**Driverless electric street sweeper: product brief**

**Who and why**
- Parks, campuses and small towns order it from our catalogue to sweep pavements and paths with nobody on board.
- Staff are not mechanics, so daily care must be simple.

**Volume and works**
- 100 a year.
- We are a sheet-metal and frame works. We have no laminating room and no press for deep-drawn panels.

**Size and mass**
- When travelling: at most 2.8 m long, 1.5 m wide and 1.9 m high, for park gates and sheds.
- At most 500 kg empty, for tail lifts and light paving.
- Turns round on paving 4.5 m wide.

**Sweeping**
- Cleans at least 1.0 m in one pass.
- On one side, reaches 100 mm beyond its own widest point, for walls and posts.
- Takes wet grit as well as leaves, cans and cups. Keeps dust down.
- Carries 135 kg of debris and 100 kg of water.
- Empties itself onto the ground or into a floor-level pit.

**Driving**
- At least 7 km/h between jobs.
- Climbs 10 % while sweeping fully loaded, and stands safely on a 10 % cross slope.
- Passes paving lips of 20 mm while sweeping, also with worn brushes.

**Energy and site connections**
- Six hours of work on one charge.
- Recharges within 8 hours from the sites' 48 V, 30 A chargers.
- Fills from a 32 mm hose.

**Environment**
- Works in rain and stands outdoors. Its skin can reach 60 °C in the sun.

**Safety**
- Emergency stop to ISO 13850, within reach from both sides.
- Stops by itself if its control fails.

## Design

**What the load and the slope ask**

I budget 400 kg empty. With 135 kg of debris and 100 kg of water, that makes 635 kg. A 10 % slope then takes 620 N and rolling at 3 % another 190 N, so the wheels must push about 810 N continuously.

A 48 V, 140 Ah pack holds 6.7 kWh, which over six hours leaves 1.1 kW for everything. That figure decides how I collect the litter.

**Throw it, don't suck it**

A suction mouth 1 m wide with a 10 mm gap at 20 m/s moves 0.2 m³/s. At 2.5 kPa and half efficiency, the fan alone needs 1 kW. I choose a bristle roller, 600 long and 280 across. Pressed down with 50 N at a friction of 0.5, it drags with 3.5 Nm, or 220 W at 600 rpm. A 500 W fan only draws the dust through a pleated filter, and water jets wet the brushes.

A low hopper behind the roller would have 278 mm before the axle's gear case. At 600 wide and 360 high, that is 60 L. 135 kg of wet grit needs 75 L. So the roller throws over its top, up a straight 41° chute, into a hopper above and just behind the rear axle. Its inlet sill is 211 mm above the floor, which gives 75 L. Cans need a taller entrance than the skirts leave, so the front skirt hangs on a flap that a 4 Nm worm motor swings up.

Two 420 mm side brushes, 790 apart, feed the roller. A third, 560 mm across, hangs on a swinging arm for walls and posts.

**Three wheels for the turn**

With a wheelbase of 960, a steering linkage that gives 40° needs a turning circle of 4.7 m over the front brush. One front wheel steered ±60° needs 4.0 m. I take the single wheel and accept its narrower stance. With the tank full I estimate the centre of mass 610 high and 415 ahead of the rear axle. The tipping line is 227 mm away there, so it tips at about 20°. The controller must therefore slow down as the steering angle grows.

The rear transaxle has a 2.2 kW motor, 25:1 gears, a differential and a spring brake. It gives 90 Nm at each 400 mm wheel, which is 900 N. At 2,650 rpm it runs 8 km/h.

With the tank full and the hopper empty, the front wheel carries 500 × 9.81 × 415/960 = 2,100 N. Turning its 84 mm tyre on the spot takes about 0.7 × 2,100 × 84/4 = 31 Nm. A 400 W servo through 15:1 and 4:1 gives 80 Nm. With its power cut, a bump could turn the wheel, so it carries a spring brake of 1.5 Nm, which holds 90 Nm at the stem. The brake makes the servo 40 mm taller, so the battery's main lead climbs over it; holding it off takes about 8 W of the 1.1 kW. If a kerb pushes with twice the wheel's load, 296 mm below the lower bearing, the 35 mm stem sees 1,240 Nm, or 295 MPa. That is beyond mild steel's yield, so the stem is 42CrMo4. It runs in two tapered roller bearings, and box ribs pass the moment to the cross members.

**Brushes that float**

All three heads hang on equal parallel links of 180 mm, so one milled aluminium link, one acetal bush and one stainless pin serve everywhere. A 750 N actuator lies across the diagonal. Its smallest lever is 45 mm, giving 34 Nm; a 10 kg head needs about 17 Nm. The actuator only pushes, so a lowered head can rise over a bump. Springs take part of the weight off the bristles.

The side motors give 6 Nm and the front one 9 Nm. The arm's worm motor gives 40 Nm against roughly 20 Nm of drag and slope. Its clutch slips at 70 Nm when the brush meets a post, and plate horns end the swing.

The roller's frame needs about 18 Nm to lift; its actuator gives 62 Nm or more. The 1 kW roller motor sits on the same frame, so lifting doesn't change the belt's tension. A skid under the drive arm lifts the frame over stones.

**Emptying**

At the start, the full hopper needs about 500 Nm. Two 2,500 N rams on 142 mm levers give 710 Nm. Ties keep the outlet flap upright as the hopper tips, which opens it without another motor. The tailgate lifts first. It needs about 62 Nm when level, and its ram, held to 1,000 N, gives 120 Nm.

**A body without laminate or presses**

Two S235 box rails, 38.1 × 63.5 × 3, carry everything. With 550 kg at mid-wheelbase each sees 68 MPa, or about 200 MPa in a threefold shock. Brackets are laser-cut plate, tapped where screws enter and welded on.

Sides and roof curve in one direction only, so they are 1.9 mm 5052 sheet, rolled and bonded to bent aluminium hoops over 2 mm of polyurethane. The surround, face and tailgate curve both ways, so they are vacuum-formed: ABS for the first and last, polycarbonate for the dark face. The mast, pods and cowl are printed in ASA, which needs no tools at 100 a year. The hopper is 304 sheet because wet grit lies in it. The tank is rotationally moulded polyethylene with a bevel that clears the chute.

Motors, actuators, wheels, brushes, bearings, battery and sensors are bought.

**Wiring and the stop circuit**

Power units sit on the left rack wall and the computer and data units on the right, each behind a door. Motor leads for the transaxle run in a conduit inboard of the left rail. Most moving leads cross near their pivots, so their free spans barely change length; those to the swinging arm hang in a slack loop.

A safety relay watches the two side buttons, the bumpers' contact edges and the computer's watchdog. It drops two contactors in series, removes the traction torque and lets the axle's spring brake fall in. The contactors also cut the servo's supply, so the steering's brake falls in too.

**Building it and reaching the roller**

The welded chassis gets its steering, tunnel and roller frame, then the transaxle, brush heads, wired rack and hopper. The upper frame, tailgate, sides and roof follow. The roller goes in through the right side, as it is later changed: hatch with sill, tunnel door and idler plate come off, while pulley and belt stay. Nose and wheels come next, and the battery is lifted in from below.

**Check against the brief**

- Size: met, 2.46 × 1.31 × 1.70 m with the brushes raised, within 2.8 × 1.5 × 1.9 m.
- Empty mass: 400 kg is an estimate; to be tested on a scale.
- Turning: met, 4.0 m against 4.5 m.
- Swept width: met. The tips span 1,210 mm; with 10 mm of press about 1,120 mm touches, against 1,000.
- Side reach: met by geometry with new bristles, about 780 mm from the middle against a half width of 655 and the 100 asked. With 50 mm worn off, the tips draw in by about 40 mm, as the lowered arm also draws back, more than the 25 to spare, so the brush must be changed sooner or the arm lengthened. To be tested with worn bristles.
- Litter, wet grit and dust: to be tested.
- Payload: met for water, with a 108 L tank. Debris is to be tested: 18 mm under the inlet's sill, the fill sensor would end the round at 68 L, or 122 kg, so it sits level with the sill. There 657 × 537 × 211.5 mm hold 75 L, or 135 kg of wet grit. That leaves nothing over, so a test must show that 135 kg fits and no grit slides back.
- Emptying: met for a pit, but for a litre or two of wet grit that can stay on the ledges round the outlet, since the hopper's rear wall lies level at 90°. The controller runs the filter's shaker then; to be tested. On the ground it is to be tested: the hanging flap ends about 190 mm above the road, and a full load heaps up at least that high. So the controller tips in stages, each small enough for the flap to pass over its heap, and pulls forward between them, only once the tipping switch is let go; its stability then is to be worked out. It can't tip into a bin.
- Speed: met, 8 km/h against 7.
- Slope: not shown. 900 N against 810 N and about 30 N of brush drag leaves 7 % on estimates, and the empty mass must stay below 440 kg. Mass and rolling drag must be measured; if the push falls short, 28:1 gears would give 1,010 N at 7.1 km/h.
- Cross slope: met, 20° against 6°, if the estimated centre of mass holds.
- Lips: the skid clears 27 mm with a worn roller, against 20. Climbing isn't shown: from rest at a square lip, the front wheel needs 2,100 × 75/130 = 1,210 N against 900 N. The drive's short-time torque or the run-up must be worked out, for the rear wheels too.
- Six hours: 6.1 h at 1.1 kW leaves almost nothing spare, and 1.1 kW is the budget, not a sum. Fan, roller and computer take 810 W of it; driving, disc brushes and losses must be added up, and the battery enlarged if they need more than 290 W. Then to be tested.
- Charging: 140 Ah at 30 A takes 4.7 h plus the final taper, against 8 h; met.
- Filling: to be tested; a 32 mm hose is about 42 mm outside and would have to be held against a neck of its own size, so the neck's bore is 44 mm and the hose hangs in it, 39 mm deep. The neck sits above and behind the flap's lock; 40 mm straight above it, its 60 mm nut would cut into the lock's cap.
- Daily care: charging, filling and tipping need no tools; whether staff manage the rinsing is to be tested.
- Rain: to be tested with a hose.
- Sun: missed at the nose; the rest is to be tested. At the tailgate's outer bolts, ABS grows 1.1 mm over 300 mm in 40 K, or 1.5 mm towards the corners, and the holes allow 2 mm. The surround's outer screws, 376 mm from the middle, would need 1.4 mm and have only 0.8 mm. Along the diagonal it is even 529/300 × 1.1 = 1.9 mm, and the studs below have only 1 mm, so all these holes must give 2.5 mm, which leaves 0.6 mm for drilling and fitting. Screws and nuts then need washers as wide as the tailgate's, and the dimples room for them, or the nuts pull through. How such wide dimples run out into the face's flat crown is still to be worked out.
- Stops: buttons on both sides and a watchdog are there, and the collars are yellow, as ISO 13850 asks for a yellow background and the sides are white. The stop's performance level, at least c, must be worked out; the rest is to be tested.

Two more weak spots remain. The contact edges guard only the front corners; a guard for the middle is missed, which relies on sensors outside the stop circuit. A safety-rated outdoor scanner must trip the safety relay there, through an input that resets itself once the way is clear. Its range needs a measured stopping distance, its view past the front brush a test, and it eats into the six hours. And if the raised front brush swung, its bristles would rub on the front skirts, so the controller centres the arm before lifting it.

**Open points**

The model below still lacks the scanner and the nose's wider holes.
- Its release waits for both.
- Staged tipping and shaking are software, but release waits for them too, and for the sums on stability, slope, lips, energy and the stop.

design.py (build123d, millimetres) builds the pieces and their assembly, and ends with product, the parts list, where each made piece names the folder of its shop programs. Its other words: bodies: what moves as one, the first standing still; joins: how the copies of a body hold; joints: a tree, each at 0 in the pose drawn; stops: copies that meet at the end of a range; loops: pins that close a linkage; couples: gears, screws, belts and cables; rolls: how it runs on the floor; springs: their two ends; cables: drawn only; order: each copy with the way it comes from, and how far; show: about six seconds of the product at work; along: threaded on before the wire is fixed; carries: the load of its use; yearly: how many are made in a year; spec: the ratings, loads, sizes and flows of such a product; drives: what moves each axis; tools: tool points with their payload. Part 1 of 8:

FILE: design.py
"""Driverless electric street sweeper: three disc brushes, an overthrow roller, a tipping hopper.

x is the robot's left, y its rear, z up; the origin lies on the floor under the rear axle.
"""

import functools
from math import acos, asin, atan2, cos, degrees, dist, hypot, pi, radians, sin, sqrt, tan

from build123d import *


# ---------------------------------------------------------------- stock and holes
SKIN, THIN, SHEET, LIGHT, PLATE, HEAVY, THICK, SLAB = 1.9, 1.52, 3.04, 4.76, 6.35, 7.94, 9.53, 12.7
CLEAR = {3: 3.4, 4: 4.5, 5: 5.5, 6: 6.6, 8: 9, 10: 11, 12: 13.5}
PITCH = {3: 0.5, 4: 0.7, 5: 0.8, 6: 1, 8: 1.25, 10: 1.5, 12: 1.75}
CLINCH_HOLE, STANDOFF_HOLE, RIVET_NUT, WASHER = {4: 5.4, 5: 6.4, 6: 8.7}, 7.1, (9, 14), 1.6
BOTH = (-1, 1)
UP, DOWN, LEFT, RIGHT, REAR, FORWARD = (0, 0, 1), (0, 0, -1), (1, 0, 0), (-1, 0, 0), (0, 1, 0), (0, -1, 0)

HALF, ROOF, SEAM, GAP = 480, 1395, 1236, 3
BOND, STAY_BEAD = 2, (14, 6)  # polyurethane between frame and skin, and its width and depth round a stay's edge
BAND_LOW, BAND_HIGH = 490, 975  # the upright band of the sides
TUCK_R, TUCK = 2100, 10.8
TUMBLE_R, TUMBLE = 1300, 11.6
SHOULDER_R, CROWN_R, CROWN = 140, 1550, 12.5
TAIL, SILL, ARCH_R, ARCH_LIP = 545, 108, 235, 25
CHIN_Z, TIP_Y, TIP_Z, CHIN_Y = 426, -1187, 222, -1240
NOTCH = [(-1155, TIP_Z, 10), (-1072, 275, 30), (-808, 275, 30), (-650, SILL, 20)]  # over the side brush

# ---------------------------------------------------------------- doors and fittings: y from, y to, z from, z to, corner radius
DOOR = (-985, -270, 617, 1210, 45)
PANEL = (-195, 195, 617, 1210, 40)
FLAP = (-1168, -1020, 998, 1160, 15)
HATCH = [(-760, 280, 30), (-637, 150, 30), (-270, 150, 20), (-270, 420, 30), (-760, 420, 40)]
SILL_STRIP = [(-683, 128), (-640, 174), (-270, 174), (-270, 95), (-683, 95)]  # comes off with the hatch and lets the roller out
PANEL_SCREWS = [(k * 165, z, k) for k in BOTH for z in (730, 1098)] + [(-730, 300, -1), (-300, 300, 1)]  # y, z, way to the edge
SIDE_TAB, ROOF_TAB, TAB_HOLE = (54, 48), (84, 15), 13  # length and width
LOUVRE, LOUVRE_Y, LOUVRE_Z, LOUVRE_PITCH, LOUVRES = (106, 20, 7), -1110, 620, 37, 10  # length, width, height
FLAP_LOCK, FLAP_DEPTH = (-1090, 1080), 16
SOCKET_PITCH, SOCKET_NECK, RESET_OFFSET, FLAP_PIN, FLAP_OPEN = 80, 42, 42, 4, 100
SOCKET_SPOTS, FILL_NECK = {-1: (0, SOCKET_PITCH / 2), 1: (28, 38)}, (44, 50, 60)  # charge socket and filler, from the flap's lock; the filler's bore, thread and nut
LEAF_L, LEAF_T, LEAF_W, LEAF_HOLES, LEAF_PITCH, KNUCKLE = 110, 3, (-19, 28), (-11.5, 14), 40, 18  # a flap's hinge, from its pin: on the side, on the flap
RECESS_FRONT, RECESS_HALF, RECESS_WALL, SPOUT_Y, SPOUT_L = -82.5, 87, 11, -1060, 25  # behind a flap, from its lock but for SPOUT_Y
DOOR_TUBE, DOOR_POSTS, DOOR_FOOT, DOOR_BARS, DOOR_BEND, BED = (19.05, 1.5), (-956, -340), 645, (690, 900, 1170), 9, 0.1  # BED is a film of acrylic adhesive
LATCH, LATCH_SCREWS, CAM_REACH, CAM_DEPTH, CAM_T = (-920, 965), (-30, -135), 88, 27.4 + BOND, PLATE
HINGE_X, HINGE_Y, HINGE_Z, HINGE_NECK, DOOR_OPEN = 462, -246, DOOR_BARS[:2], 30, 95  # each hinge lies in line with a bar of the door's frame
HINGE_PAD, HINGE_T, PAD_PITCH, HINGE_LUG, LUG_PITCH = (80, 64), 6, (56, 44), (26, 60), 38
STOP_BUTTON, SIDE_SONAR, SIDE_SCREW, PANEL_HOLE = (315, 1172), (335, 723), (-110, 530), 22.5
TIP_SWITCH = (335, 1000)  # on the left
POD_FRONT_Y, POD_REAR_Y, POD_ROOT_PITCH, POD_CABLE_Z, POD_PLATE, POD_BUSH = -1138, 495, 36, 1209, 52, 14
POD_FRONT, POD_REAR = (574, -1265, 1168), (608, POD_REAR_Y, 1220)  # middle of each head's underside
POD_HEAD, POD_PITCH = (92, 100, 75), 56
MAST_Y, MAST_TOP, MAST_COLLAR = -672, 1570, 1588
MAST_CAP, MAST_PITCH, LIDAR_PCD, SEALANT = 9, 124, 70, 0.3
ANTENNA_Y, PLINTH_TOP = (-950, -8), 1410
COWL, COWL_SIZE, COWL_TOP = (-182, 316), (170, 180), 1418
ROOF_HATCH = (275, 455, 28, 70)  # y from and to, degrees up the right shoulder

# ---------------------------------------------------------------- nose: u across, v up the slope, n out of the face
NOSE_Y, NOSE_Z, LEAN = -1278, 900, 11
NOSE_HALF, NOSE_TOP, NOSE_BOTTOM, NOSE_KNEE, NOSE_DEPTH = 486, 516, -514, 85, 42
WALL, FACE_T, LEDGE, LEDGE_W, FACE_INSET, FACE_CROWN, FACE_BLEND, FLOOR_BLEND = 3.5, 3.9, 5, 102, 28, 24, 9, 4
LAMP_U, LAMP_V, LAMP_N, LAMP_HOLE = 300, -207, -17, 108
WINDOW_V, WINDOW_N, WINDOW, WINDOW_STUD = 240, 3, (150, 78), 61
CAMERA_UV, SONAR_UV, MICROPHONE_UV = (65, 92), (148, -212), (153, 90)
NOSE_SCREWS, DIMPLE, STUD_HEAD = [(k * u, v) for k in BOTH for u, v in ((137, 438), (376, 372))], 8, 1.2
NOSE_STUDS = [(k * u, v) for k in BOTH for u, v in ((397, -250), (170, -415))]  # their nuts are reached from under the nose
BUMPER_D, BUMPER_X, BUMPER_BOLTS, BUMPER_PATH = 31.75, 450, (-1170, -1135), (130, 80, 66, 88)  # straight, angle, radius, straight
EDGE_START, EDGE_OUT, EDGE_H = -1252, 32, 28  # the rubber contact edge round each bumper
SKIRT_END, SKIRT_SEAM = 90, 255
TAILGATE_DEPTH, TAILGATE_R, TAILGATE_LOW, GATE_WALL = 120, 50, 200, 3.8
TAILGATE_PIVOT, TAILGATE_ARM_X, TAILGATE_OPEN, TAILGATE_BEAMS, GATE_TUBE = (470, 1335), 200, 90, (620, 1200), 38.1
TAIL_LAMP, TAIL_CAMERA, TAIL_SONAR = (330, 900), (0, 1290), (250, 430)
GATE_BOLT_X, GATE_SLIP = (-300, 0, 300), 10  # the holes let the shell grow in the sun

# ---------------------------------------------------------------- chassis and frame
RAIL_X, RAIL_W, RAIL_H, RAIL_WALL, RAIL_FRONT, RAIL_REAR = 330, 38.1, 63.5, 3, -1215, 595
UNDER = 430
DECK, INNER, OUTER, MID = UNDER + RAIL_H, RAIL_X - RAIL_W / 2, RAIL_X + RAIL_W / 2, UNDER + RAIL_H / 2
CROSS_Y, HOOP_Y = (-1090, -850, -220, 460), (-1003, -220, 220, 530)
FIT_GAP, SHIM = 2, (35, 22)  # a side, where one weldment goes into another, and the size and tab of the shims that take it up
TUNNEL_X, RACK_IN = INNER - FIT_GAP, OUTER + FIT_GAP
TUBE, TUBE_WALL, FOOT_X, STRINGER_X, STRUT_Z = 25.4, 2, 430, 250, 610
TUNNEL_SCREWS, RACK_SCREWS, STRAP_Y, SKIRT_SCREW_Y = (-560, -400), (-900, -300), 510, -1160
RIB_X, STAY_DEPTH, LONG_STAY, SHORT_STAY = 61, 18, ((-252, 252), 115, 10.2), ((-1095, 470), 275, 5.8)  # places, lower end, degrees of tuck there
SPLASH, SPLASH_STEP, SPLASH_GROMMETS = (-1110, 490), (392, 0), ((388, SPOUT_Y), (410, -610), (388, -400), (410, -320))
TAB_DROP, DRAIN_Y, SOUNDER_X = 28, -615, 150

# ---------------------------------------------------------------- running gear
TYRE_D, TYRE_W, TRACK, RIM_D, RIM_FACE, STUD_PCD = 400, 100, 880, 246, 425, 100  # 4.00-8, four M12 studs
AXLE_PAD, AXLE_BOLT = 245, 44
WHEELBASE, FRONT_D, FORK_GAP = 960, 300, 110
STEM_Z, STEM_FLANGE, STEM_PCD, STEM_SEAT, STEM_SHOULDER, STEM_L, STEM_KEY = 415, 12, 56, 22, 106, 142, 123
HOUSING_D, HOUSING_FLANGE, HOUSING_PCD, TAPER = 76, (112, 10), 96, (35, 62, 18)  # 32007 bearings
MODULE, GEAR_TEETH, PINION_TEETH, GEAR_FACE, BACKLASH, PINION_BORE = 2, 80, 20, 20, 0.1, 16
MESH = MODULE * (GEAR_TEETH + PINION_TEETH) / 2
BRIDGE_Z, BRIDGE_LEGS, BRIDGE_SCREWS, MOTOR_PCD, ENCODER_PITCH = 572, (-95, 150), ((-122, 177), (-28, 28)), 70, 44
GEAR_COVER, GEAR_COVER_PITCH = (45.2, 88, 112), 175  # from the stem: the bridge, the wall, the foot
STEER, SWING, STEER_OVERRUN, STOP_REACH, STOP_HALF = 60, (-62, 52), 3, 97, 12

# ---------------------------------------------------------------- disc brushes and their lifts
SWING_AT, SWING_FEET = (-250, -1200), 72
LINK_L, LINK_W, LINK_H, LINK_RISE, LINK_SPAN = 180, 38.1, 31.75, 10, 50
PIN_D, BUSH_D, BUSH_L, YOKE_GAP, YOKE_H, YOKE_AHEAD, PIN_HEAD = 16, 20, 39.4, 40, 116, 32, 10
FRONT_YOKE_H, FRONT_YOKE_AHEAD = 132, 56
SIDE_X, SIDE_PIVOT_Y, SIDE_LIFT, FRONT_LIFT = 395, -703, 110, 125  # 50 of each lift follows the wear of the bristles
SIDE_HEAD, FRONT_HEAD = (-968, 265, 7), (-1555, 336, 16)  # y and z of the deck's underside, pitch
SIDE_BRUSH, FRONT_BRUSH = (200, 420, 146), (320, 560, 158)  # disc, tips, height of the bristles; one fluted cone for all tufts
HUB_DROP, HUB_FLANGE, HUB_L, DISC_T, BRUSH_PCD, SHAFT_D, KEY = 8, 12, 32, 22, 120, 20, 6
FRONT_MOTOR_AT, FRONT_GEARBOX_H = (11, -45), 48  # beside the spindle
SIDE_JET, FRONT_JET, FEELER_ANGLE, FEELER_R, FEELER_LIP = (0, -112), (132, -112), -120, 172, 32
YOKE_POST, HEAD_POST, POST_D, POST_OUT, HOOK_OUT, SPRING_D = (0, 92), (0, 25), 10, 20, 11, 16  # relief springs
LIGHT_SPRING, HEAVY_SPRING = (2.2, 56, 140), (2.5, 55, 162)  # wire, coils, free length inside the hooks

# ---------------------------------------------------------------- roller, tunnel and hopper
ROLLER_D, ROLLER_L, ROLLER_PIVOT, ROLLER_ARM, ROLLER_LIFT, ROLLER_WEAR, ROLLER_TAIL = 280, 600, (-310, 170), 200, 60, 40, 90
ROLLER_TILT, ROLLER_DIP = (degrees(asin(rise / ROLLER_ARM)) for rise in (ROLLER_LIFT / 2, ROLLER_LIFT / 2 + ROLLER_WEAR))  # of the arms, over and under level
ARM_X, LUG_X, BELT_X, BEARING_PITCH, IDLER_SCREWS = 321, 339, 376, 76, ((-44, -14), (-44, 14))
PULLEY_TEETH, BELT_PITCH, BELT_L, BELT_W, BELT_ANGLE = (72, 18), 5, 800, 15, 26  # 800-5MGT-15
STUB_END, DOG_X, DOG, ROLLER_SHAFT, PULLEY_KEY_L = 250, 290, (8, 50), 25, 25
HORN_X, HORN, HORN_PULL = -200, (70, 80), 20  # length and angle of the horn, and the slope of its spring
ROLLER_MOTOR_PCD, TAKE_UP, ROD_D = 84, 8, 15.875
GUARD_POSTS, GUARD_GAP, GUARD_DEPTH, GUARD_R = ((-110, 18), (-76, 70)), 30, 40, 64
SKID_GAP, SKID_RUNS = 2.5, ((64, -3), (90, 20), (35, 50))  # sole, ramp and nose: length, and slope to the road under a worn roller
# The hood curls round the roller and aims its throw up a straight chute of 41 degrees, on whose floor nothing stays.
FRONT_WALL, REAR_WALL = [(-668, 124), (-668, 273, 160), (-7, 858), (5, 858)], [(-352, 70), (-352, 240), (-425, 350), (-7, 715), (5, 715)]
LITTER_Z, LITTER_REACH, LITTER_PLATE, LITTER_OPEN, LITTER_HINGE_X, LITTER_MOTOR_X = 136, 18, (72, 122), 75, 220, 90
LITTER_SCREWS, LITTER_HINGE_SCREWS, LEVER_SCREW, FLAP_CORNER = ((-8, 30), (52, 30)), ((-14, 30), (14, 30)), (-7, -22), (64, 32)
SKIRT_T, SKIRT_LOW, SKIRT_TOP, SKIRT_SCREW_Z, SKIRT_SET, LONG_SKIRT, SHORT_SKIRT = 4, 8, 98, 86, 8, (612, (-260, 0, 260)), (316, (-110, 110))
DOORWAY, DOORWAY_EAR, DOORWAY_SCREWS = (300, 345), 24, ((-682, 150), (-622, 335), (-510, 365), (-388, 335), (-338, 110))  # the roller is drawn out to the right
SHAFT_SLOT, SHAFT_DIP = (-535, -478), 84
HOPPER_HALF, HOPPER_FRONT, HOPPER_REAR, HOPPER_FLOOR, HOPPER_TOP, HOPPER_RIM = 330, 20, 560, 505, 1060, 28
HOPPER_PIVOT, HOPPER_LEVER, HOPPER_TIP, TIP_BASE = (HOPPER_REAR + TUBE / 2, 520), 120, 90, (71, 560)
FILTER_Z, FILTER, FILTER_POSTS, POST_L = 885, (500, 420, 60), 280, 65
LID_SCREWS, LEDGE_SCREWS, LID_LEDGE, LID_STANDOFF = (70, 290, 510), ((-115, 15), (115, 15)), 26, 6
OUTLET, OUTLET_HINGE, OUTLET_HINGE_X, OUTLET_OPEN = (-290, 290, 555, 840, 20), (HOPPER_REAR + 10, 872), 200, 95
TIE_CRANK, REST_Y, REST = (40, -40), 60, (30, 13)  # the ties' eyes, from the hopper's pivot and from the flap's hinge
FOAM_T, GASKET, SEAL_T = 7, LID_STANDOFF - THIN, 18  # gaskets are pressed from 7 to 4.5, the two duct seals from 18 to 12
SLEEVE, HUB_WASHER = (12.7, 1.5), 4
PORT_Z, PORT_D, SHAKER_PITCH = 995, 100, 90
FULL_Z = 718  # the fill sensor looks across the middle of the hopper, level with the inlet's sill: 75 L
SHORT_SHUT, LONG_SHUT, ROLLER_RAISED, EYE_W, SHOULDER = 155, 380, 203, 15.6, 16  # actuators between eyes; the rams stand 10 short of shut when hopper and tailgate are home
DUCT_D, DUCT_WALL, DUCT_Z, DUCT_R, DUCT_ENDS, FAN_Y, FAN_OUTLET_X, COWL_SPIGOT = 90, 3, 1285, 60, (1155, 1372), -70, -90, (COWL[0] + 6, 288)
GATE_EYE, GATE_BASE, GATE_X = (590, 1200), (HOOP_Y[3], 815), 388

# ---------------------------------------------------------------- rack, water and electrics
RACK = (-930, -270, 440, 1180, 15)
SHELF_Z, SHELF_REAR, SHELF_ARM, SHELF_SCREWS = 878, -10, (-500, 44), ((-480, 846), (-300, 846))
UPPER_BEAMS = (-180, -90)  # under the shelf: one takes the pull of the tank's straps, one holds the fan against its seal
TANK_Z, TANK_TRAY, TANK_TRAY_SCREWS, SHELF_BEAMS = 560, (-672, -375), ((-630, 538), (-410, 538)), (-610, -430)
BRACE, BRACE_SCREWS, HAND_HOLE = (885, 53), ((-790, 858), (-700, 858)), (-870, -748, 715, 820, 20)
BATTERY_PAD, PAD_X, PAD_Z = (20, 12), 150, 844
BATTERY, BATTERY_Y, BATTERY_SCREWS = (580, 125, 560), -744, ((-265, 265), (-45, 30))  # drops out between the front wheel and the tunnel
BATTERY_PLUGS, TRAY_Z, TRAY_EDGES, TRAY_X, TRAY_SCREWS = (240, -42, 485), 290, (-806, -697), 324, (-790, -712)
TANK, TANK_Y, TANK_R, TANK_WALL, TANK_STRAP_X, TANK_GROOVE, STRAP_W = (660, 400, 460), -430, 40, 5, 130, 6, 30
TANK_BEVEL, TANK_PARTING, FILLER_AT, CAP_AT, CAP_D = (135, 118), 275, (230, -120), (230, 90), 50  # the bevel clears the chute
PUMP_AT, PUMP_PORT, VALVE_AT, FAN_SCREWS = (215, -110), (60, 62), (-230, -120), ((-60, 60), (-70,))
BOARD_AT, BOARD, BOARD_PITCH, STANDOFF, COVER = (-720, 740), (170, 100, 1.6), (160, 90), 10, (200, 130, 42)
HEADERS = {name: 15 * n - 60 for n, name in enumerate(("drives", "computer", "tail lamps", "shaker", "valves", "pump", "headlamps", "beacon", "24 V"))}  # along the board's lower edge
BOX_EAR, BOX_SOCKETS = (8, 15, 3), (6, 26)  # hole and end from the case, thickness; the sockets, from the wall
CONDUIT, CONDUIT_R, SADDLE_DROP, SADDLE_Y, TERMINAL_Y = (34.5, 29), 60, 27, (-290, -30, 70), 145  # corrugated NW 29; the first saddle is on the power wall, the others on the rail
CLIP_RISE, CLIP_ANGLES, CLIP_X = 5.5, (20, 60), (300, 180, 60)  # the stop circuit's clips on the third hoop: up each shoulder, and across the crown
BOXES = {  # side, y, z, length, height, depth
    "Computer": (-1, -770, 1050, 260, 180, 70),
    "Ethernet switch": (-1, -520, 1100, 130, 90, 40),
    "Router": (-1, -360, 1100, 110, 90, 35),
    "Satellite receiver": (-1, -480, 740, 130, 100, 45),
    "Traction drive": (1, -435, 640, 200, 140, 60),
    "Roller drive": (1, -640, 640, 140, 100, 50),
    "Brush drive": (1, -825, 640, 160, 110, 45),
    "Actuator drive": (1, -440, 1110, 180, 100, 40),
    "Converter 24 V": (1, -640, 1110, 150, 100, 45),
    "Converter 12 V": (1, -825, 1110, 150, 90, 40),
    "Contactor": (1, -460, 940, 90, 70, 65),
    "Second contactor": (1, -338, 775, 90, 70, 65),
    "Branch fuse box": (1, -335, 950, 84, 90, 45),
    "Fuse box": (1, -640, 950, 170, 90, 50),
    "Drive fuse box": (1, -620, 800, 200, 60, 45),
    "Safety relay": (1, -820, 950, 120, 80, 45),
}


# ================================================================ sketching helpers
def across(y):
    """Plane with u = x and v = z; its normal points forward."""
    return Plane((0, y, 0), x_dir=(1, 0, 0), z_dir=(0, -1, 0))


def along(x):
    """Plane with u = y and v = z; its normal points to the left."""
    return Plane.YZ.offset(x)


def level(z):
    return Plane.XY.offset(z)


def facing(point, way):
    """Place for a part whose z axis points that way."""
    z, x = Vector(way).normalized(), Vector(REAR if abs(way[0]) > 0.7 * hypot(*way) else LEFT)
    return Location(Plane(point, x_dir=x - z * x.dot(z), z_dir=z))


def upright(point, way):
    """Place for a part whose z axis points that level way, with its y axis up."""
    return Location(Plane(point, x_dir=Vector(UP).cross(Vector(way)), z_dir=way))


def yz(place):
    return place.position.Y, place.position.Z


def polar(r, angle, centre=(0, 0)):
    return centre[0] + r * cos(radians(angle)), centre[1] + r * sin(radians(angle))


def ring(d, count, start=0, centre=(0, 0)):
    """Points on a pitch circle."""
    return [polar(d / 2, start + 360 * k / count, centre) for k in range(count)]


def grid(us, vs):
    return [(u, v) for u in us for v in vs]


def flipped(corners):
    """The other half of a symmetric line, in running order."""
    return [(-c[0], *c[1:]) for c in reversed(corners) if c[0]]


def turns(corners, closed):
    """Each corner with its heading in and its turn, left positive."""
    for k, here in enumerate(corners):
        before, after = corners[k - 1], corners[(k + 1) % len(corners)]
        come, go = (atan2(b[1] - a[1], b[0] - a[0]) for a, b in ((before, here), (here, after)))
        if not closed and k in (0, len(corners) - 1):
            come = go = come if k else go
        yield here, come, (go - come + pi) % (2 * pi) - pi


def inset(corners, by, closed=True):
    """A line of (u, v, radius) corners moved to its left; the radii keep their centres."""
    moved = []
    for (u, v, *r), come, turn in turns(corners, closed):
        place = polar(by / cos(turn / 2), degrees(come + turn / 2) + 90, (u, v))
        moved.append((*place, *(radius - by * (1 if turn > 0 else -1) for radius in r)))
    return moved


def rounding(before, corner, after, r):
    """Start, middle and end of the arc that rounds a corner in space, each with its heading."""
    come, go = (corner - before).normalized(), (after - corner).normalized()
    half = radians(come.get_angle(go)) / 2
    back, inward = r * tan(half), (go - come) * (r * tan(half / 2) / 2 / cos(half))
    return [(corner - come * back, come), (corner + inward, (come + go).normalized()), (corner + go * back, go)]


def outline(plane, corners):
    """Sketch of a polygon; a third number rounds its corner."""
    legs = []
    for (u, v, *r), come, turn in turns(corners, True):
        reach = r[0] * tan(abs(turn) / 2) if r else 0
        legs.append((polar(-reach, degrees(come), (u, v)), polar(reach, degrees(come + turn), (u, v)), come))
    edges = []
    for (start, end, come), (after, _, _) in zip(legs, legs[1:] + legs[:1]):
        if dist(start, end) > 1e-6:
            edges.append(Edge.make_tangent_arc(start, (cos(come), sin(come)), end))
        if dist(end, after) > 1e-6:
            edges.append(Edge.make_line(end, after))
    face = plane * Face(Wire(edges))
    return face if face.normal_at().dot(plane.z_dir) > 0 else -face


def rounded(u0, u1, v0, v1, r=0):
    return [(u0, v0, r), (u1, v0, r), (u1, v1, r), (u0, v1, r)]


def strip(plane, corners, t, r=None):
    """Sketch of bent sheet, t thick to the left of the corners; r is the inside radius of corners that name none."""
    line = [c if len(c) > 2 or not turn else (*c, (r or t) + t * (turn > 0)) for c, _, turn in turns(corners, False)]
    return outline(plane, line + inset(line, t, False)[::-1])


def pad(plane, corners, depth, mode=Mode.ADD):
    """Extrudes a polygon from the plane."""
    extrude(outline(plane, corners), depth, mode=mode)


def cut(plane, corners, depth):
    pad(plane, corners, depth, Mode.SUBTRACT)


def bosses(plane, spots, d, depth, mode=Mode.ADD):
    """Extrudes circles from the plane."""
    with BuildSketch(plane) as circles:
        with Locations(*spots):
            Circle(d / 2)
    extrude(circles.sketch, depth, dir=plane.z_dir, mode=mode)


def holes(plane, spots, d, depth):
    bosses(plane, spots, d, depth, Mode.SUBTRACT)


def slots(plane, spots, d, travel, angle, depth):
    with BuildSketch(plane) as ways:
        with Locations(*spots):
            SlotCenterToCenter(travel, d, rotation=angle)
    extrude(ways.sketch, depth, dir=plane.z_dir, mode=Mode.SUBTRACT)


def tray(corners, t, high, skip=0):
    """A floor on z = 0 with its edges folded up, but for the first 'skip'; the corners run anticlockwise."""
    pad(Plane.XY, corners, t)
    for a, b in list(zip(corners, corners[1:] + corners[:1]))[skip:]:
        edge = Vector(*b) - Vector(*a)
        section = Plane(Vector(*a), x_dir=edge.cross(Vector(UP)), z_dir=-edge).offset(-1)
        extrude(strip(section, [(-1, 0), (2 * t, 0), (2 * t, high)], t), 2 - edge.length)


def sunk(places, d, depth):
    """A hole at each place, down its z axis, clear of a curved face."""
    with Locations(*[place * Pos(0, 0, 1) for place in places]):
        Cylinder(d / 2, depth + 1, align=(Align.CENTER, Align.CENTER, Align.MAX), mode=Mode.SUBTRACT)


def spin(profile, mode=Mode.ADD):
    """Revolves (radius, z) corners about z."""
    revolve(outline(Plane.XZ, profile), Axis.Z, mode=mode)


def block(x0, x1, y0, y1, z0, z1, r=0, mode=Mode.ADD):
    pad(level(z0), rounded(x0, x1, y0, y1, r), z1 - z0, mode)


# ================================================================ the body's lines
def contour(half, knee, top, less=0):
    """Corners from the upright band over shoulder and crown to the middle; less is taken off the radii."""
    knee += (TUMBLE_R - less) * tan(radians(TUMBLE / 2))
    apex = top + (CROWN_R - less) * (1 / cos(radians(CROWN)) - 1)
    a, b = tan(radians(TUMBLE)), tan(radians(CROWN))
    z = (apex - b * (half + a * knee)) / (1 - a * b)
    return [(half, knee, TUMBLE_R - less), (half - a * (z - knee), z, SHOULDER_R - less), (0, apex, CROWN_R - less)]


def tuck(angle, low):
    """Corners from height low up into the band."""
    knee = BAND_LOW - TUCK_R * tan(radians(angle / 2))
    return [(HALF - (knee - low) * tan(radians(angle)), low), (HALF, knee, TUCK_R)]


def whole(half):
    return half + flipped(half)


def skin(z):
    """Half width of the body at height z, and how far its normal looks up."""
    r, rise = (TUMBLE_R, z - BAND_HIGH) if z > BAND_HIGH else (TUCK_R, min(z - BAND_LOW, 0))
    return HALF - r + sqrt(r * r - rise * rise), atan2(rise, sqrt(r * r - rise * rise))


def on_side(k, y, z, depth=0):
    """Place on side k (1 is the left) with z outward, depth under the surface."""
    x, tilt = skin(z)
    return facing((k * x, y, z), (k * cos(tilt), 0, sin(tilt))) * Pos(0, 0, -depth)


def on_roof(x, y, depth=0):
    rise = sqrt(CROWN_R**2 - x * x)
    return facing((x, y, ROOF - CROWN_R + rise), (x, 0, rise)) * Pos(0, 0, -depth)


def on_shoulder(y, angle, depth=0):
    """Place on the roof's right shoulder."""
    x, z = polar(SHOULDER_R - depth, angle, SHOULDER_AT)
    return facing((-x, y, z), (-cos(radians(angle)), 0, sin(radians(angle))))


def behind_nose(z, n=NOSE_DEPTH + 2):
    """y of the plane n behind the nose's front, at height z."""
    return NOSE_Y + (z - NOSE_Z) * tan(radians(LEAN)) + n / cos(radians(LEAN))


def on_face(u, v, depth=0):
    """Place on the crowned face, in the nose's frame."""
    a, b, h = CROWN_PATCH
    p, q = 1 - (u / a) ** 2, 1 - (v / b) ** 2
    return facing((u, v, FACE_CROWN - h + h * p * q), (2 * h * u * q / a**2, 2 * h * v * p / b**2, 1)) * Pos(0, 0, -depth)


FLIP = Rot(180, 0, 0)
UPPER = contour(HALF, BAND_HIGH, ROOF)
SHOULDER_AT = inset([(*c[:2],) for c in UPPER], SHOULDER_R, False)[1]
EAVES, SIDE_TOP = (HALF - (SEAM + 1 - UPPER[0][1]) * tan(radians(TUMBLE)), SEAM + 1), SEAM - 1
SIDE_LINE = [*tuck(TUCK, 90), UPPER[0], EAVES]
ROOF_LINE = whole([EAVES, *UPPER[1:]])
INSIDE = HALF - SKIN
LEG_X, FOOT_TOP, PLATE_TOP = INSIDE - BOND, DECK + HEAVY + PLATE, DECK + HEAVY
HOOP_LINE = whole([(LEG_X, FOOT_TOP), *contour(LEG_X, BAND_HIGH, ROOF - SKIN - BOND, SKIN + BOND)])
CHIN_TOP = 574
ARCH = [(-ARCH_R, SILL), *[(k * ARCH_R, TYRE_D / 2 + ARCH_R, ARCH_R) for k in BOTH]]
SIDE_OUTLINE = [
    (TAIL, SIDE_TOP), (behind_nose(SIDE_TOP), SIDE_TOP), (behind_nose(CHIN_TOP), CHIN_TOP), (CHIN_Y, CHIN_Z), (TIP_Y, TIP_Z), *NOTCH,
    *ARCH, (ARCH_R, SILL - 8), (TAIL, TAILGATE_LOW - 5),
][::-1]
OPENINGS = [rounded(*DOOR), rounded(*PANEL), rounded(*FLAP), HATCH, SILL_STRIP]
FLAP_CATCH, LOCK_SLOT = SKIN + FLAP_DEPTH + 1.5, (1, 0)
LOCKS = [on_side(k, *FLAP_LOCK) for k in BOTH]
SERVICE_HINGES = [on_side(k, FLAP[0] + GAP / 2, FLAP_LOCK[1], -FLAP_PIN) for k in BOTH]
BASE_SCREWS, LEAF_SCREWS = (grid([x], (-LEAF_PITCH, 0, LEAF_PITCH)) for x in LEAF_HOLES)
RECESS_REAR, RECESS_SCREWS = HOOP_Y[0] - TUBE / 2 - FLAP_LOCK[0], [(x + FLAP[0] + GAP / 2 - FLAP_LOCK[0], y) for x, y in BASE_SCREWS]
RECESS_LINE = [(RECESS_REAR, -RECESS_HALF), (RECESS_FRONT, -RECESS_HALF, 19), (RECESS_FRONT, RECESS_HALF, 19), (RECESS_REAR, RECESS_HALF)]
RECESS_OUTSIDE = [(x, y, *[42] * len(r)) for x, y, *r in inset(RECESS_LINE, RECESS_WALL, False)]  # its corners clear the nose's seal
SWITCH_SPOTS, SPOUT_SPOTS = grid((0, RESET_OFFSET), [-SOCKET_PITCH / 2]), {k: (SPOUT_Y - FLAP_LOCK[0], k * (SLEEVE[0] / 2 - RECESS_HALF)) for k in BOTH}
ROOF_TABS = [(ROOF_HATCH[0] + 30, -1), (ROOF_HATCH[1] - 30, 1)]
HATCH_ANGLE = sum(ROOF_HATCH[2:]) / 2
LOUVRE_SPOTS = [(LOUVRE_Y, LOUVRE_Z + k * LOUVRE_PITCH) for k in range(LOUVRES)]
POD_ROOTS, POD_SCREWS = (POD_FRONT_Y, POD_REAR_Y), [(0, k * POD_ROOT_PITCH / 2) for k in BOTH]
MAST_SCREWS = grid((-MAST_PITCH / 2, MAST_PITCH / 2), (MAST_Y - MAST_PITCH / 2, MAST_Y + MAST_PITCH / 2))
COWL_SCREWS = [(COWL[0] + i * (COWL_SIZE[0] / 2 - 14), COWL[1] + j * (COWL_SIZE[1] / 2 - 14)) for i, j in grid(BOTH, BOTH)]

NOSE = Pos(0, NOSE_Y, NOSE_Z) * Rot(90 - LEAN, 0, 0)
CHIN_APEX = NOSE_BOTTOM - CROWN_R * (1 / cos(radians(CROWN)) - 1)
NOSE_LINE = whole([(0, CHIN_APEX, CROWN_R), (NOSE_HALF, CHIN_APEX + NOSE_HALF * tan(radians(CROWN)), 150), *contour(NOSE_HALF, NOSE_KNEE, NOSE_TOP, HALF - NOSE_HALF)])
RIM_PLANE = Plane((NOSE_HALF, 0, 0), x_dir=LEFT, z_dir=FORWARD)
RIM = [(0, -NOSE_DEPTH), (-2.2, 0, 12), (-17, 0, 9), (-26, -LEDGE, 5), (-LEDGE_W, -LEDGE)]
CROWN_PATCH = (480, 505, 29)  # half width, half height and rise of the face's crown
LAMPS = [Pos(k * LAMP_U, LAMP_V, LAMP_N) * Rot(LEAN, 0, 0) for k in BOTH]
WINDOW_SEAT = Pos(0, WINDOW_V, WINDOW_N) * Rot(LEAN, 0, 0)  # upright like the lamps, so that the lidar sees the road
BULKHEAD_N = LEDGE + WALL + SHEET
STRINGERS = [on_roof(k * STRINGER_X, 0, SKIN + BOND + 0.06 + 1.5 * TUBE) for k in BOTH]
STRINGER_Z = STRINGERS[0].position.Z
GATE_FRONT, GATE_HALF = TAIL + 2, GATE_X + SHOULDER / 2
GATE_INSIDE = GATE_FRONT + TAILGATE_DEPTH - GATE_WALL
GATE_FOOT = tuck(5.5, TAILGATE_LOW)
GATE_LINE = whole([(*GATE_FOOT[0], 70), GATE_FOOT[1], *UPPER])
SKIRT_SLOPE = degrees(atan2(TIP_Y - CHIN_Y, CHIN_Z - TIP_Z))
SKIRT_PLANE = Plane((0, TIP_Y, TIP_Z), x_dir=LEFT, z_dir=(0, -cos(radians(SKIRT_SLOPE)), -sin(radians(SKIRT_SLOPE))))
SKIRT_SCREWS = [(SKIRT_SEAM + 12, v) for v in (22, 165)]

# ================================================================ the mechanisms' points
YOKE_HALF = YOKE_GAP / 2 + LIGHT
LINK_END = polar(LINK_L, 180 - LINK_RISE)
LIFT_Z, LIFT_BRACKET_Y, TRAY_EAR = UNDER - HEAVY - YOKE_H, SIDE_PIVOT_Y - YOKE_AHEAD, UNDER - HEAVY - LIGHT
BASES = [(-SIDE_X, SIDE_PIVOT_Y, LIFT_Z), (SIDE_X, SIDE_PIVOT_Y, LIFT_Z), (SWING_AT[0], SWING_AT[1] + FRONT_YOKE_AHEAD, STEM_Z - FRONT_YOKE_H)]
HEADS = [Pos(base[0], y, z) * Rot(pitch, 0, 0) for base, (y, z, pitch) in zip(BASES, (SIDE_HEAD, SIDE_HEAD, FRONT_HEAD))]
HANDS = (1, -1, -1)  # the side of each pair of links on which its actuator lies
PIVOTS = [(0, 0), (0, LINK_SPAN), LINK_END, (LINK_END[0], LINK_END[1] + LINK_SPAN)]
YOKE_SCREWS = [(0, -YOKE_AHEAD + k * STEM_PCD / 2) for k in BOTH]
POSTS = [(0, -WHEELBASE), SWING_AT]
ROLLER_FRAME = Pos(0, *ROLLER_PIVOT) * Rot(-ROLLER_TILT, 0, 0)
PULLEY_D = [teeth * BELT_PITCH / pi for teeth in PULLEY_TEETH]
BELT_RUNS = BELT_L - pi * sum(PULLEY_D) / 2
BELT_SPAN = (BELT_RUNS + sqrt(BELT_RUNS**2 - 2 * (PULLEY_D[0] - PULLEY_D[1]) ** 2)) / 4
MOTOR_ON_ARM = polar(BELT_SPAN, BELT_ANGLE, (-ROLLER_ARM, 0))
ROLLER_AT, ROLLER_EYE, ROLLER_MOTOR = (tuple((ROLLER_FRAME * Pos(0, *p)).position)[1:] for p in ((-ROLLER_ARM, 0), (ROLLER_TAIL, 0), MOTOR_ON_ARM))
ROLLER_BASE = (ROLLER_EYE[0], ROLLER_EYE[1] + ROLLER_RAISED)
HEAD_HOOK = (LINK_END[0] + HEAD_POST[0], LINK_END[1] + HEAD_POST[1])
SPRING_SPAN = dist(YOKE_POST, HEAD_HOOK)
HORN_TIP = polar(HORN[0], HORN[1] - ROLLER_TILT, ROLLER_PIVOT)
HORN_ANCHOR = polar(SPRING_SPAN, HORN_PULL, HORN_TIP)
LITTER_AXIS = (FRONT_WALL[0][0] - THIN - LITTER_REACH, LITTER_Z)
LITTER_FIXINGS = [(LITTER_MOTOR_X + x, z) for x, z in LITTER_SCREWS] + [(k * LITTER_HINGE_X + x, z) for k in BOTH for x, z in LITTER_HINGE_SCREWS]
TIE_FOOT, TIE_HEAD = ((y + TIE_CRANK[0], z + TIE_CRANK[1]) for y, z in (HOPPER_PIVOT, OUTLET_HINGE))  # a parallelogram: the flap stays upright
FLAP_HALF = LUG_X - SHOULDER - HEAVY
TIP_EYE = (HOPPER_PIVOT[0] - HOPPER_LEVER, HOPPER_PIVOT[1] + HOPPER_LEVER)
TUNNEL_HALF, TUNNEL_Y = TUNNEL_X - THIN, (FRONT_WALL[0][0] + REAR_WALL[0][0]) / 2
INLET = (-TUNNEL_HALF + 8, TUNNEL_HALF - 8, REAR_WALL[-1][1] + 3, FRONT_WALL[-1][1] - 3, 10)
MOUTH_Y = FRONT_WALL[-1][0] + SHEET
HOPPER_Y, HOPPER_IN = (HOPPER_FRONT + HOPPER_REAR) / 2, HOPPER_HALF - THIN
FILTER_TOP = FILTER_Z + THIN + POST_L
RIM_SPOTS = grid((-HOPPER_HALF - HOPPER_RIM / 2 - 2, HOPPER_HALF + HOPPER_RIM / 2 + 2), LID_SCREWS)
LID_SPOTS = RIM_SPOTS + [(x, end + k * y) for end, k in ((HOPPER_FRONT, 1), (HOPPER_REAR, -1)) for x, y in LEDGE_SCREWS]
RACK_X = RACK_IN + SHEET
TANK_SCREWS = grid((-TANK_STRAP_X, TANK_STRAP_X), (TANK_Y - TANK[1] / 2 - 24, TANK_Y + TANK[1] / 2 + 24))
TANK_PORTS = [Pos(-240, -140, 0) * FLIP, Pos(0, -100, TANK[2]), facing((PUMP_AT[0] + PUMP_PORT[0], TANK[1] / 2, SHELF_Z - TANK_Z + PUMP_PORT[1]), REAR)]  # drain, vent, outlet
LEVEL_PORT, SHELF_FRONT = Pos(-230, -40, TANK[2]), TANK_Y + TANK[1] / 2 + 1
SHELF_UNITS = [(x + k * 40, y) for x, y in (PUMP_AT, VALVE_AT) for k in BOTH] + grid(*FAN_SCREWS)
BOARD_HOLES = grid(*[(-p / 2, p / 2) for p in BOARD_PITCH])
COVER_SCREWS = [(k * (COVER[0] / 2 + 12), 0) for k in BOTH]
RACK_GROMMETS = [(-870, 850), (-715, 540)]
BAY_RUN, RAIL_RUN = RACK_X + CONDUIT[0] / 2, INNER - CONDUIT[0] / 2
CONDUIT_WAY = [Vector(p) for p in [(BAY_RUN, -330, 513), (BAY_RUN, -205, 526), (RAIL_RUN, -140, 526), *[(*p, MID - SADDLE_DROP) for p in ((RAIL_RUN, -70), (RAIL_RUN, TERMINAL_Y), (215, TERMINAL_Y))]]]
CONDUIT_START = (CONDUIT_WAY[1] - CONDUIT_WAY[0]).normalized()
SADDLES = [Location(Plane(CONDUIT_WAY[0], x_dir=CONDUIT_START, z_dir=LEFT)) * Pos(SADDLE_Y[0] - CONDUIT_WAY[0].Y, SADDLE_DROP, -CONDUIT[0] / 2), *[upright((INNER, y, MID), RIGHT) for y in SADDLE_Y[1:]]]


def box_ears(name):
    """The drive fuse box has sockets in its ends, so its ears lie higher."""
    return [(k * (BOXES[name][3] / 2 + BOX_EAR[0]), 20 * (name == "Drive fuse box")) for k in BOTH]


def box_place(name):
    """The second contactor lies on its side, with its sockets forward."""
    k, y, z, *_ = BOXES[name]
    return upright((k * RACK_X, y, z), (k, 0, 0)) * Rot(0, 0, -90 * (name == "Second contactor"))


def box_screws(side):
    return [yz(box_place(name) * Pos(*ear)) for name, box in BOXES.items() if box[0] == side for ear in box_ears(name)]


# ================================================================ skin
def opening(corners):
    """Cutter for the left side whose walls stand square to the sheet."""
    at = lambda x: [(y, z + (x - skin(z)[0]) * tan(skin(z)[1]), *r) for y, z, *r in corners]
    return Solid.make_loft([outline(along(x), at(x)).outer_wire() for x in (HALF - 50, HALF + 10)], ruled=True)


def side_sheet(corners, depth=0, t=SKIN):
    """Rolled sheet of the left side within an outline."""
    extrude(strip(across(TAIL + 10), inset(SIDE_LINE, depth, False), t), 1900)
    add(opening(corners), mode=Mode.INTERSECT)


def hull(bed=0):
    """The room inside sides and roof, to seat fittings on; bed leaves room for sealant."""
    return Solid.extrude(outline(across(TAIL + 100), inset(whole([(HALF, 0), *UPPER]), -bed)), (0, -2000, 0))


def hood(place):
    """The wedge of a louvre; its open side looks down."""
    length, width, high = LOUVRE
    ends = [[(k * length / 2, width / 2, 0), (k * length / 2, -width / 2, 0), (k * (length / 2 - high), -width / 2, high)] for k in BOTH]
    walls = [ends[0], ends[1], *([ends[0][i], ends[0][i - 1], ends[1][i - 1], ends[1][i]] for i in range(3))]
    return place * Solid(Shell([Face(Wire.make_polygon(wall)) for wall in walls])).fix()


def handed(part, k):
    """The left piece for k = 1, its mirror image for k = -1."""
    return part if k > 0 else mirror(part, Plane.YZ, mode=Mode.PRIVATE)


def under_hinge(spots):
    """Places on the left side under a flap hinge's screws."""
    return [on_side(1, *yz(SERVICE_HINGES[1] * Pos(*spot, -FLAP_PIN))) for spot in spots]


@functools.cache
def side_pattern():
    with BuildPart() as side:
        side_sheet(SIDE_OUTLINE)
        add([opening(corners) for corners in OPENINGS], mode=Mode.SUBTRACT)
        sunk([on_side(1, *spot) for spot in (STOP_BUTTON, SIDE_SONAR)], PANEL_HOLE, 5)
        sunk([on_side(1, y, POD_CABLE_Z) * Pos(*spot) for y in POD_ROOTS for spot in POD_SCREWS], CLEAR[4], 5)
        sunk([on_side(1, y, POD_CABLE_Z) for y in POD_ROOTS], 12, 5)
        sunk([on_side(1, *SIDE_SCREW)], CLEAR[5], 5)
        sunk(under_hinge(BASE_SCREWS), CLEAR[4], 5)
    return side.part


@functools.cache
def side_blank(k):
    """The left side has one hole more, for the tipping switch."""
    with BuildPart() as side:
        add(side_pattern())
        if k > 0:
            sunk([on_side(1, *TIP_SWITCH)], PANEL_HOLE, 5)
    return side.part


@functools.cache
def make_side(k):
    with BuildPart() as side:
        add(side_blank(k))
        add([hood(on_side(1, *spot)) for spot in LOUVRE_SPOTS])
        add([hood(on_side(1, *spot, SKIN)) for spot in LOUVRE_SPOTS], mode=Mode.SUBTRACT)
    return handed(side.part, k)


@functools.cache
def make_arch_lip():
    """The return round a wheel arch: a strip rolled in two quarters, welded inside the side."""
    with BuildPart() as lip:
        extrude(strip(along(HALF), whole([ARCH[0], (*ARCH[1][:2], ARCH_R - 1)]), SKIN), -3 * ARCH_LIP)
        extrude(strip(across(TAIL), inset(SIDE_LINE, SKIN, False), ARCH_LIP), 2 * TAIL, mode=Mode.INTERSECT)
    return lip.part


@functools.cache
def make_door(k):
    with BuildPart() as door:
        side_sheet(inset(rounded(*DOOR), GAP))
        sunk([on_side(1, *LATCH)], 19, 5)
        sunk([on_side(1, LATCH[0], LATCH[1] + dz) for dz in LATCH_SCREWS], CLEAR[5], 5)
    return handed(door.part, k)


DOOR_KNEE = (INSIDE - BED, BAND_HIGH + (TUMBLE_R - SKIN - BED) * tan(radians(DOOR_BEND / 2)), TUMBLE_R - SKIN - BED)
DOOR_POST_LINE = [(DOOR_KNEE[0], DOOR_FOOT), DOOR_KNEE, polar(DOOR_KNEE[1] - BAND_HIGH + 8, 90 + DOOR_BEND, DOOR_KNEE[:2])]
DOOR_BAR_HALF, SILL_BAR = (DOOR_POSTS[1] - DOOR_POSTS[0] - DOOR_TUBE[0]) / 2, (-615, -295, HATCH[1][1] + GAP / 2)


@functools.cache
def make_door_post():
    """Two posts and three bars make the frame that is bonded inside a door"""
    with BuildPart() as post:
        side, wall = DOOR_TUBE
        extrude(strip(Plane.XZ, DOOR_POST_LINE, side), side / 2, both=True)
        extrude(strip(Plane.XZ, inset(DOOR_POST_LINE, wall, False), side - 2 * wall), side / 2 - wall, both=True, mode=Mode.SUBTRACT)
    return post.part


@functools.cache
def make_door_bar():
    with BuildPart() as bar:
        tube(DOOR_TUBE[0], DOOR_TUBE[0], DOOR_TUBE[1], -DOOR_BAR_HALF, DOOR_BAR_HALF)
    return bar.part


HINGE_BACK, HINGE_SEAT, PAD_Y = HOOP_Y[1] - TUBE / 2 - HINGE_Y, DOOR_KNEE[0] - DOOR_TUBE[0] - LIGHT - HINGE_X, DOOR_POSTS[1] - HINGE_Y  # from a hinge's pin
LUG_END = LEG_X - TUBE - HINGE_LUG[0] - HINGE_X
PAD_SCREWS = [(PAD_Y + i * PAD_PITCH[0] / 2, j * PAD_PITCH[1] / 2) for i, j in grid(BOTH, BOTH)]
LUG_SCREWS = [(LUG_END + 11, k * LUG_PITCH / 2) for k in BOTH]


@functools.cache
def make_hinge_plate():
    """Welded over the joint of a door's post and bar; the hinge is screwed to it"""
    a, b = (size / 2 for size in HINGE_PAD)
    return plate(rounded(PAD_Y - a, PAD_Y + a, -b, b, 4), LIGHT, (PAD_SCREWS, CLINCH_HOLE[6]))


@functools.cache
def make_hinge_lug():
    """Welded inside the second hoop, flush with its front, for a hinge's base"""
    root, half = LUG_END + HINGE_LUG[0], HINGE_LUG[1] / 2
    return plate([(LUG_END, -half, 5), (root, -half), (root, half), (LUG_END, half, 5)], LIGHT, (LUG_SCREWS, CLEAR[6]))


@functools.cache
def make_rear_panel():
    with BuildPart() as panel:
        side_sheet(inset(rounded(*PANEL), GAP))
        sunk([on_side(1, y, z) for y, z, _ in PANEL_SCREWS[:4]], CLEAR[5], 5)
    return panel.part


@functools.cache
def make_hatch(k):
    with BuildPart() as hatch:
        side_sheet(inset(HATCH, GAP))
        sunk([on_side(1, y, z) for y, z, _ in PANEL_SCREWS[4:]], CLEAR[5], 5)
    return handed(hatch.part, k)


@functools.cache
def make_sill(k):
    """Bonded to the hatch by a bar, and taken off with it."""
    with BuildPart() as sill:
        side_sheet(SIDE_OUTLINE)
        add(opening(inset(SILL_STRIP[::-1], GAP)), mode=Mode.INTERSECT)
        add(opening(HATCH), mode=Mode.SUBTRACT)
    return handed(sill.part, k)


@functools.cache
def make_sill_bar():
    with BuildPart() as bar:
        half = (SILL_BAR[1] - SILL_BAR[0]) / 2
        tube(TUBE, TUBE, TUBE_WALL, -half, half)
    return bar.part


@functools.cache
def make_flap(k):
    with BuildPart() as flap:
        side_sheet(inset(rounded(*FLAP), GAP))
        sunk([on_side(1, *FLAP_LOCK)], 12.5, 5)
        sunk(under_hinge(LEAF_SCREWS), CLEAR[4], 5)
    return handed(flap.part, k)


@functools.cache
def make_landing_tab(length, width):
    """Bonded behind an opening's edge, for a cover's screw."""
    with BuildPart() as tab:
        pad(Plane.XY, rounded(-TAB_HOLE, length - TAB_HOLE, -width / 2, width / 2, 3), -SHEET)
        holes(Plane.XY, [(0, 0)], CLINCH_HOLE[5], -SHEET)
    return tab.part

@functools.cache
def make_socket_plate(k):
    """The back of the recess behind a flap: the filler alone on the left, the electrics on the right; x runs to the front hoop."""
    with BuildPart() as plate:
        pad(Plane.XY, RECESS_OUTSIDE, SHEET)
        slots(Plane.XY, [LOCK_SLOT], 7, 14, 0, SHEET)  # the lock's cross pin passes, then turns
        holes(Plane.XY, [SOCKET_SPOTS[k]], (SOCKET_NECK if k < 0 else FILL_NECK[1]) + 0.5, SHEET)
        holes(Plane.XY, [SPOUT_SPOTS[k]], SLEEVE[0] + 0.1, SHEET)
        holes(Plane.XY, RECESS_SCREWS, CLINCH_HOLE[4], SHEET)
        if k < 0:
            holes(Plane.XY, SWITCH_SPOTS, PANEL_HOLE, SHEET)
    return plate.part


@functools.cache
def make_recess_wall():
    """Bonded between socket plate and side; with the front hoop it shuts the recess off from the bay"""
    with BuildPart() as wall:
        r = TUMBLE_R - SKIN - 1.5 * BED
        pad(Plane.XY, RECESS_LINE + RECESS_OUTSIDE[::-1], FLAP_DEPTH)
        bosses(along(RECESS_REAR + 1), [(0, FLAP_DEPTH - SHEET - r)], 2 * r, -200, Mode.INTERSECT)
        holes(Plane.XY, RECESS_SCREWS, CLEAR[4], FLAP_DEPTH)
    return wall.part


def shoulder_patch(gap):
    """Cutter for the roof's hatch, with walls square to the sheet."""
    y0, y1, low, high = ROOF_HATCH
    edge = degrees(gap / SHOULDER_R)
    fan = [SHOULDER_AT, polar(200, low + edge, SHOULDER_AT), polar(200, high - edge, SHOULDER_AT)]
    return Solid.extrude(outline(across(y0 + gap), [(-x, z) for x, z in fan]), (0, y1 - y0 - 2 * gap, 0))


@functools.cache
def make_roof_hatch():
    with BuildPart() as hatch:
        extrude(strip(across(TAIL), ROOF_LINE, SKIN), 400)
        add(shoulder_patch(GAP), mode=Mode.INTERSECT)
        sunk([on_shoulder(y, HATCH_ANGLE) for y, _ in ROOF_TABS], CLEAR[5], 5)
    return hatch.part


@functools.cache
def make_roof():
    with BuildPart() as roof:
        arch = outline(across(TAIL), ROOF_LINE).edges().sort_by(Axis.Z)[1:]
        behind_surround = Solid.extrude(outline(along(-HALF), [(behind_nose(z), z) for z in (ROOF + 50, SEAM - 50)] + [(TAIL + 50, SEAM - 50), (TAIL + 50, ROOF + 50)]), (2 * HALF, 0, 0))
        top = Shell.extrude(Wire(arch), (0, -1800, 0)).intersect(behind_surround)
        add(Solid.thicken(Shell(top.faces()), SKIN))
        sunk([on_roof(*spot) for spot in MAST_SCREWS + COWL_SCREWS], CLEAR[4], 5)
        sunk([on_roof(0, y) for y in ANTENNA_Y], 12.5, 5)
        sunk([on_roof(0, MAST_Y)], 40, 5)
        sunk([on_roof(*COWL_SPIGOT)], DUCT_D + 3, 8)
        add(shoulder_patch(0), mode=Mode.SUBTRACT)
    return roof.part


@functools.cache
def make_surround():
    with BuildPart() as surround:
        sweep(strip(RIM_PLANE, RIM, WALL), outline(Plane.XY, NOSE_LINE).outer_wire())
        holes(Plane.XY, NOSE_SCREWS + NOSE_STUDS, CLEAR[6], -20)
    return surround.part


@functools.cache
def face_form(wall):
    """All that lies behind the face's front, or behind its back for wall = FACE_T."""
    a, b, h = CROWN_PATCH
    net = [[(i * a, j * b, FACE_CROWN - h - wall + 4 * h * (i == j == 0)) for j in (-1, 0, 1)] for i in (-1, 0, 1)]
    with BuildPart() as form:
        add(Solid.extrude(Face.make_bezier_surface(net), (0, 0, -40)))
        block(-a - 40, a + 40, -b - 40, b + 40, -60, FACE_T - LEDGE - wall)
        for lamp in LAMPS:
            with Locations(lamp * Pos(0, 0, -wall)):
                Cone(66 + 0.5 * wall, 66 + 0.5 * wall + 50, 70, align=(Align.CENTER, Align.CENTER, Align.MIN), mode=Mode.SUBTRACT)
        oblong = rounded(-WINDOW[0] / 2, WINDOW[0] / 2, -WINDOW[1] / 2, WINDOW[1] / 2, 34)
        with BuildPart(mode=Mode.SUBTRACT) as recess:
            loft([outline(Plane(WINDOW_SEAT).offset(up - wall), inset(oblong, -0.52 * wall - 0.7 * up)) for up in (0, 36)], ruled=True)
            fillet(recess.faces().sort_by(Axis(WINDOW_SEAT))[0].edges(), FLOOR_BLEND + wall)
        crown = max((face for face in form.faces() if face.geom_type != GeomType.PLANE), key=lambda face: face.area)
        fillet([edge for rim in crown.inner_wires() for edge in rim.edges()], FACE_BLEND - wall)
        with Locations(*[(*spot, FACE_T - LEDGE - wall) for spot in NOSE_SCREWS]):  # dimples seat the screws on the surround's ledge
            floor = DIMPLE + 0.27 * wall
            add(lathe((0, 0), (floor, 0, 2 * FLOOR_BLEND + wall), (floor + 21, 12), (0, 12)), mode=Mode.SUBTRACT)
    return form.part


FACE_LINE = inset(NOSE_LINE, FACE_INSET)
WINDOW_CUT = rounded(-50, 50, WINDOW_V - 25, WINDOW_V + 26, 10)
FACE_HOLES = {  # diameter: middles
    LAMP_HOLE: [(k * LAMP_U, LAMP_V) for k in BOTH],
    PANEL_HOLE + 0.5: [(k * u, v) for u, v in (CAMERA_UV, SONAR_UV) for k in BOTH],
    13: [(k * MICROPHONE_UV[0], MICROPHONE_UV[1]) for k in BOTH],
    8: [(k * WINDOW_STUD, WINDOW_V) for k in BOTH],
    CLEAR[6]: NOSE_SCREWS,
}


@functools.cache
def make_face_panel():
    with BuildPart() as face:
        add(face_form(0))
        add(face_form(FACE_T), mode=Mode.SUBTRACT)
        pad(level(-50), FACE_LINE, 100, Mode.INTERSECT)
        cut(level(-50), WINDOW_CUT, 100)
        for d, spots in FACE_HOLES.items():
            holes(level(-50), spots, d, 100)
    return face.part
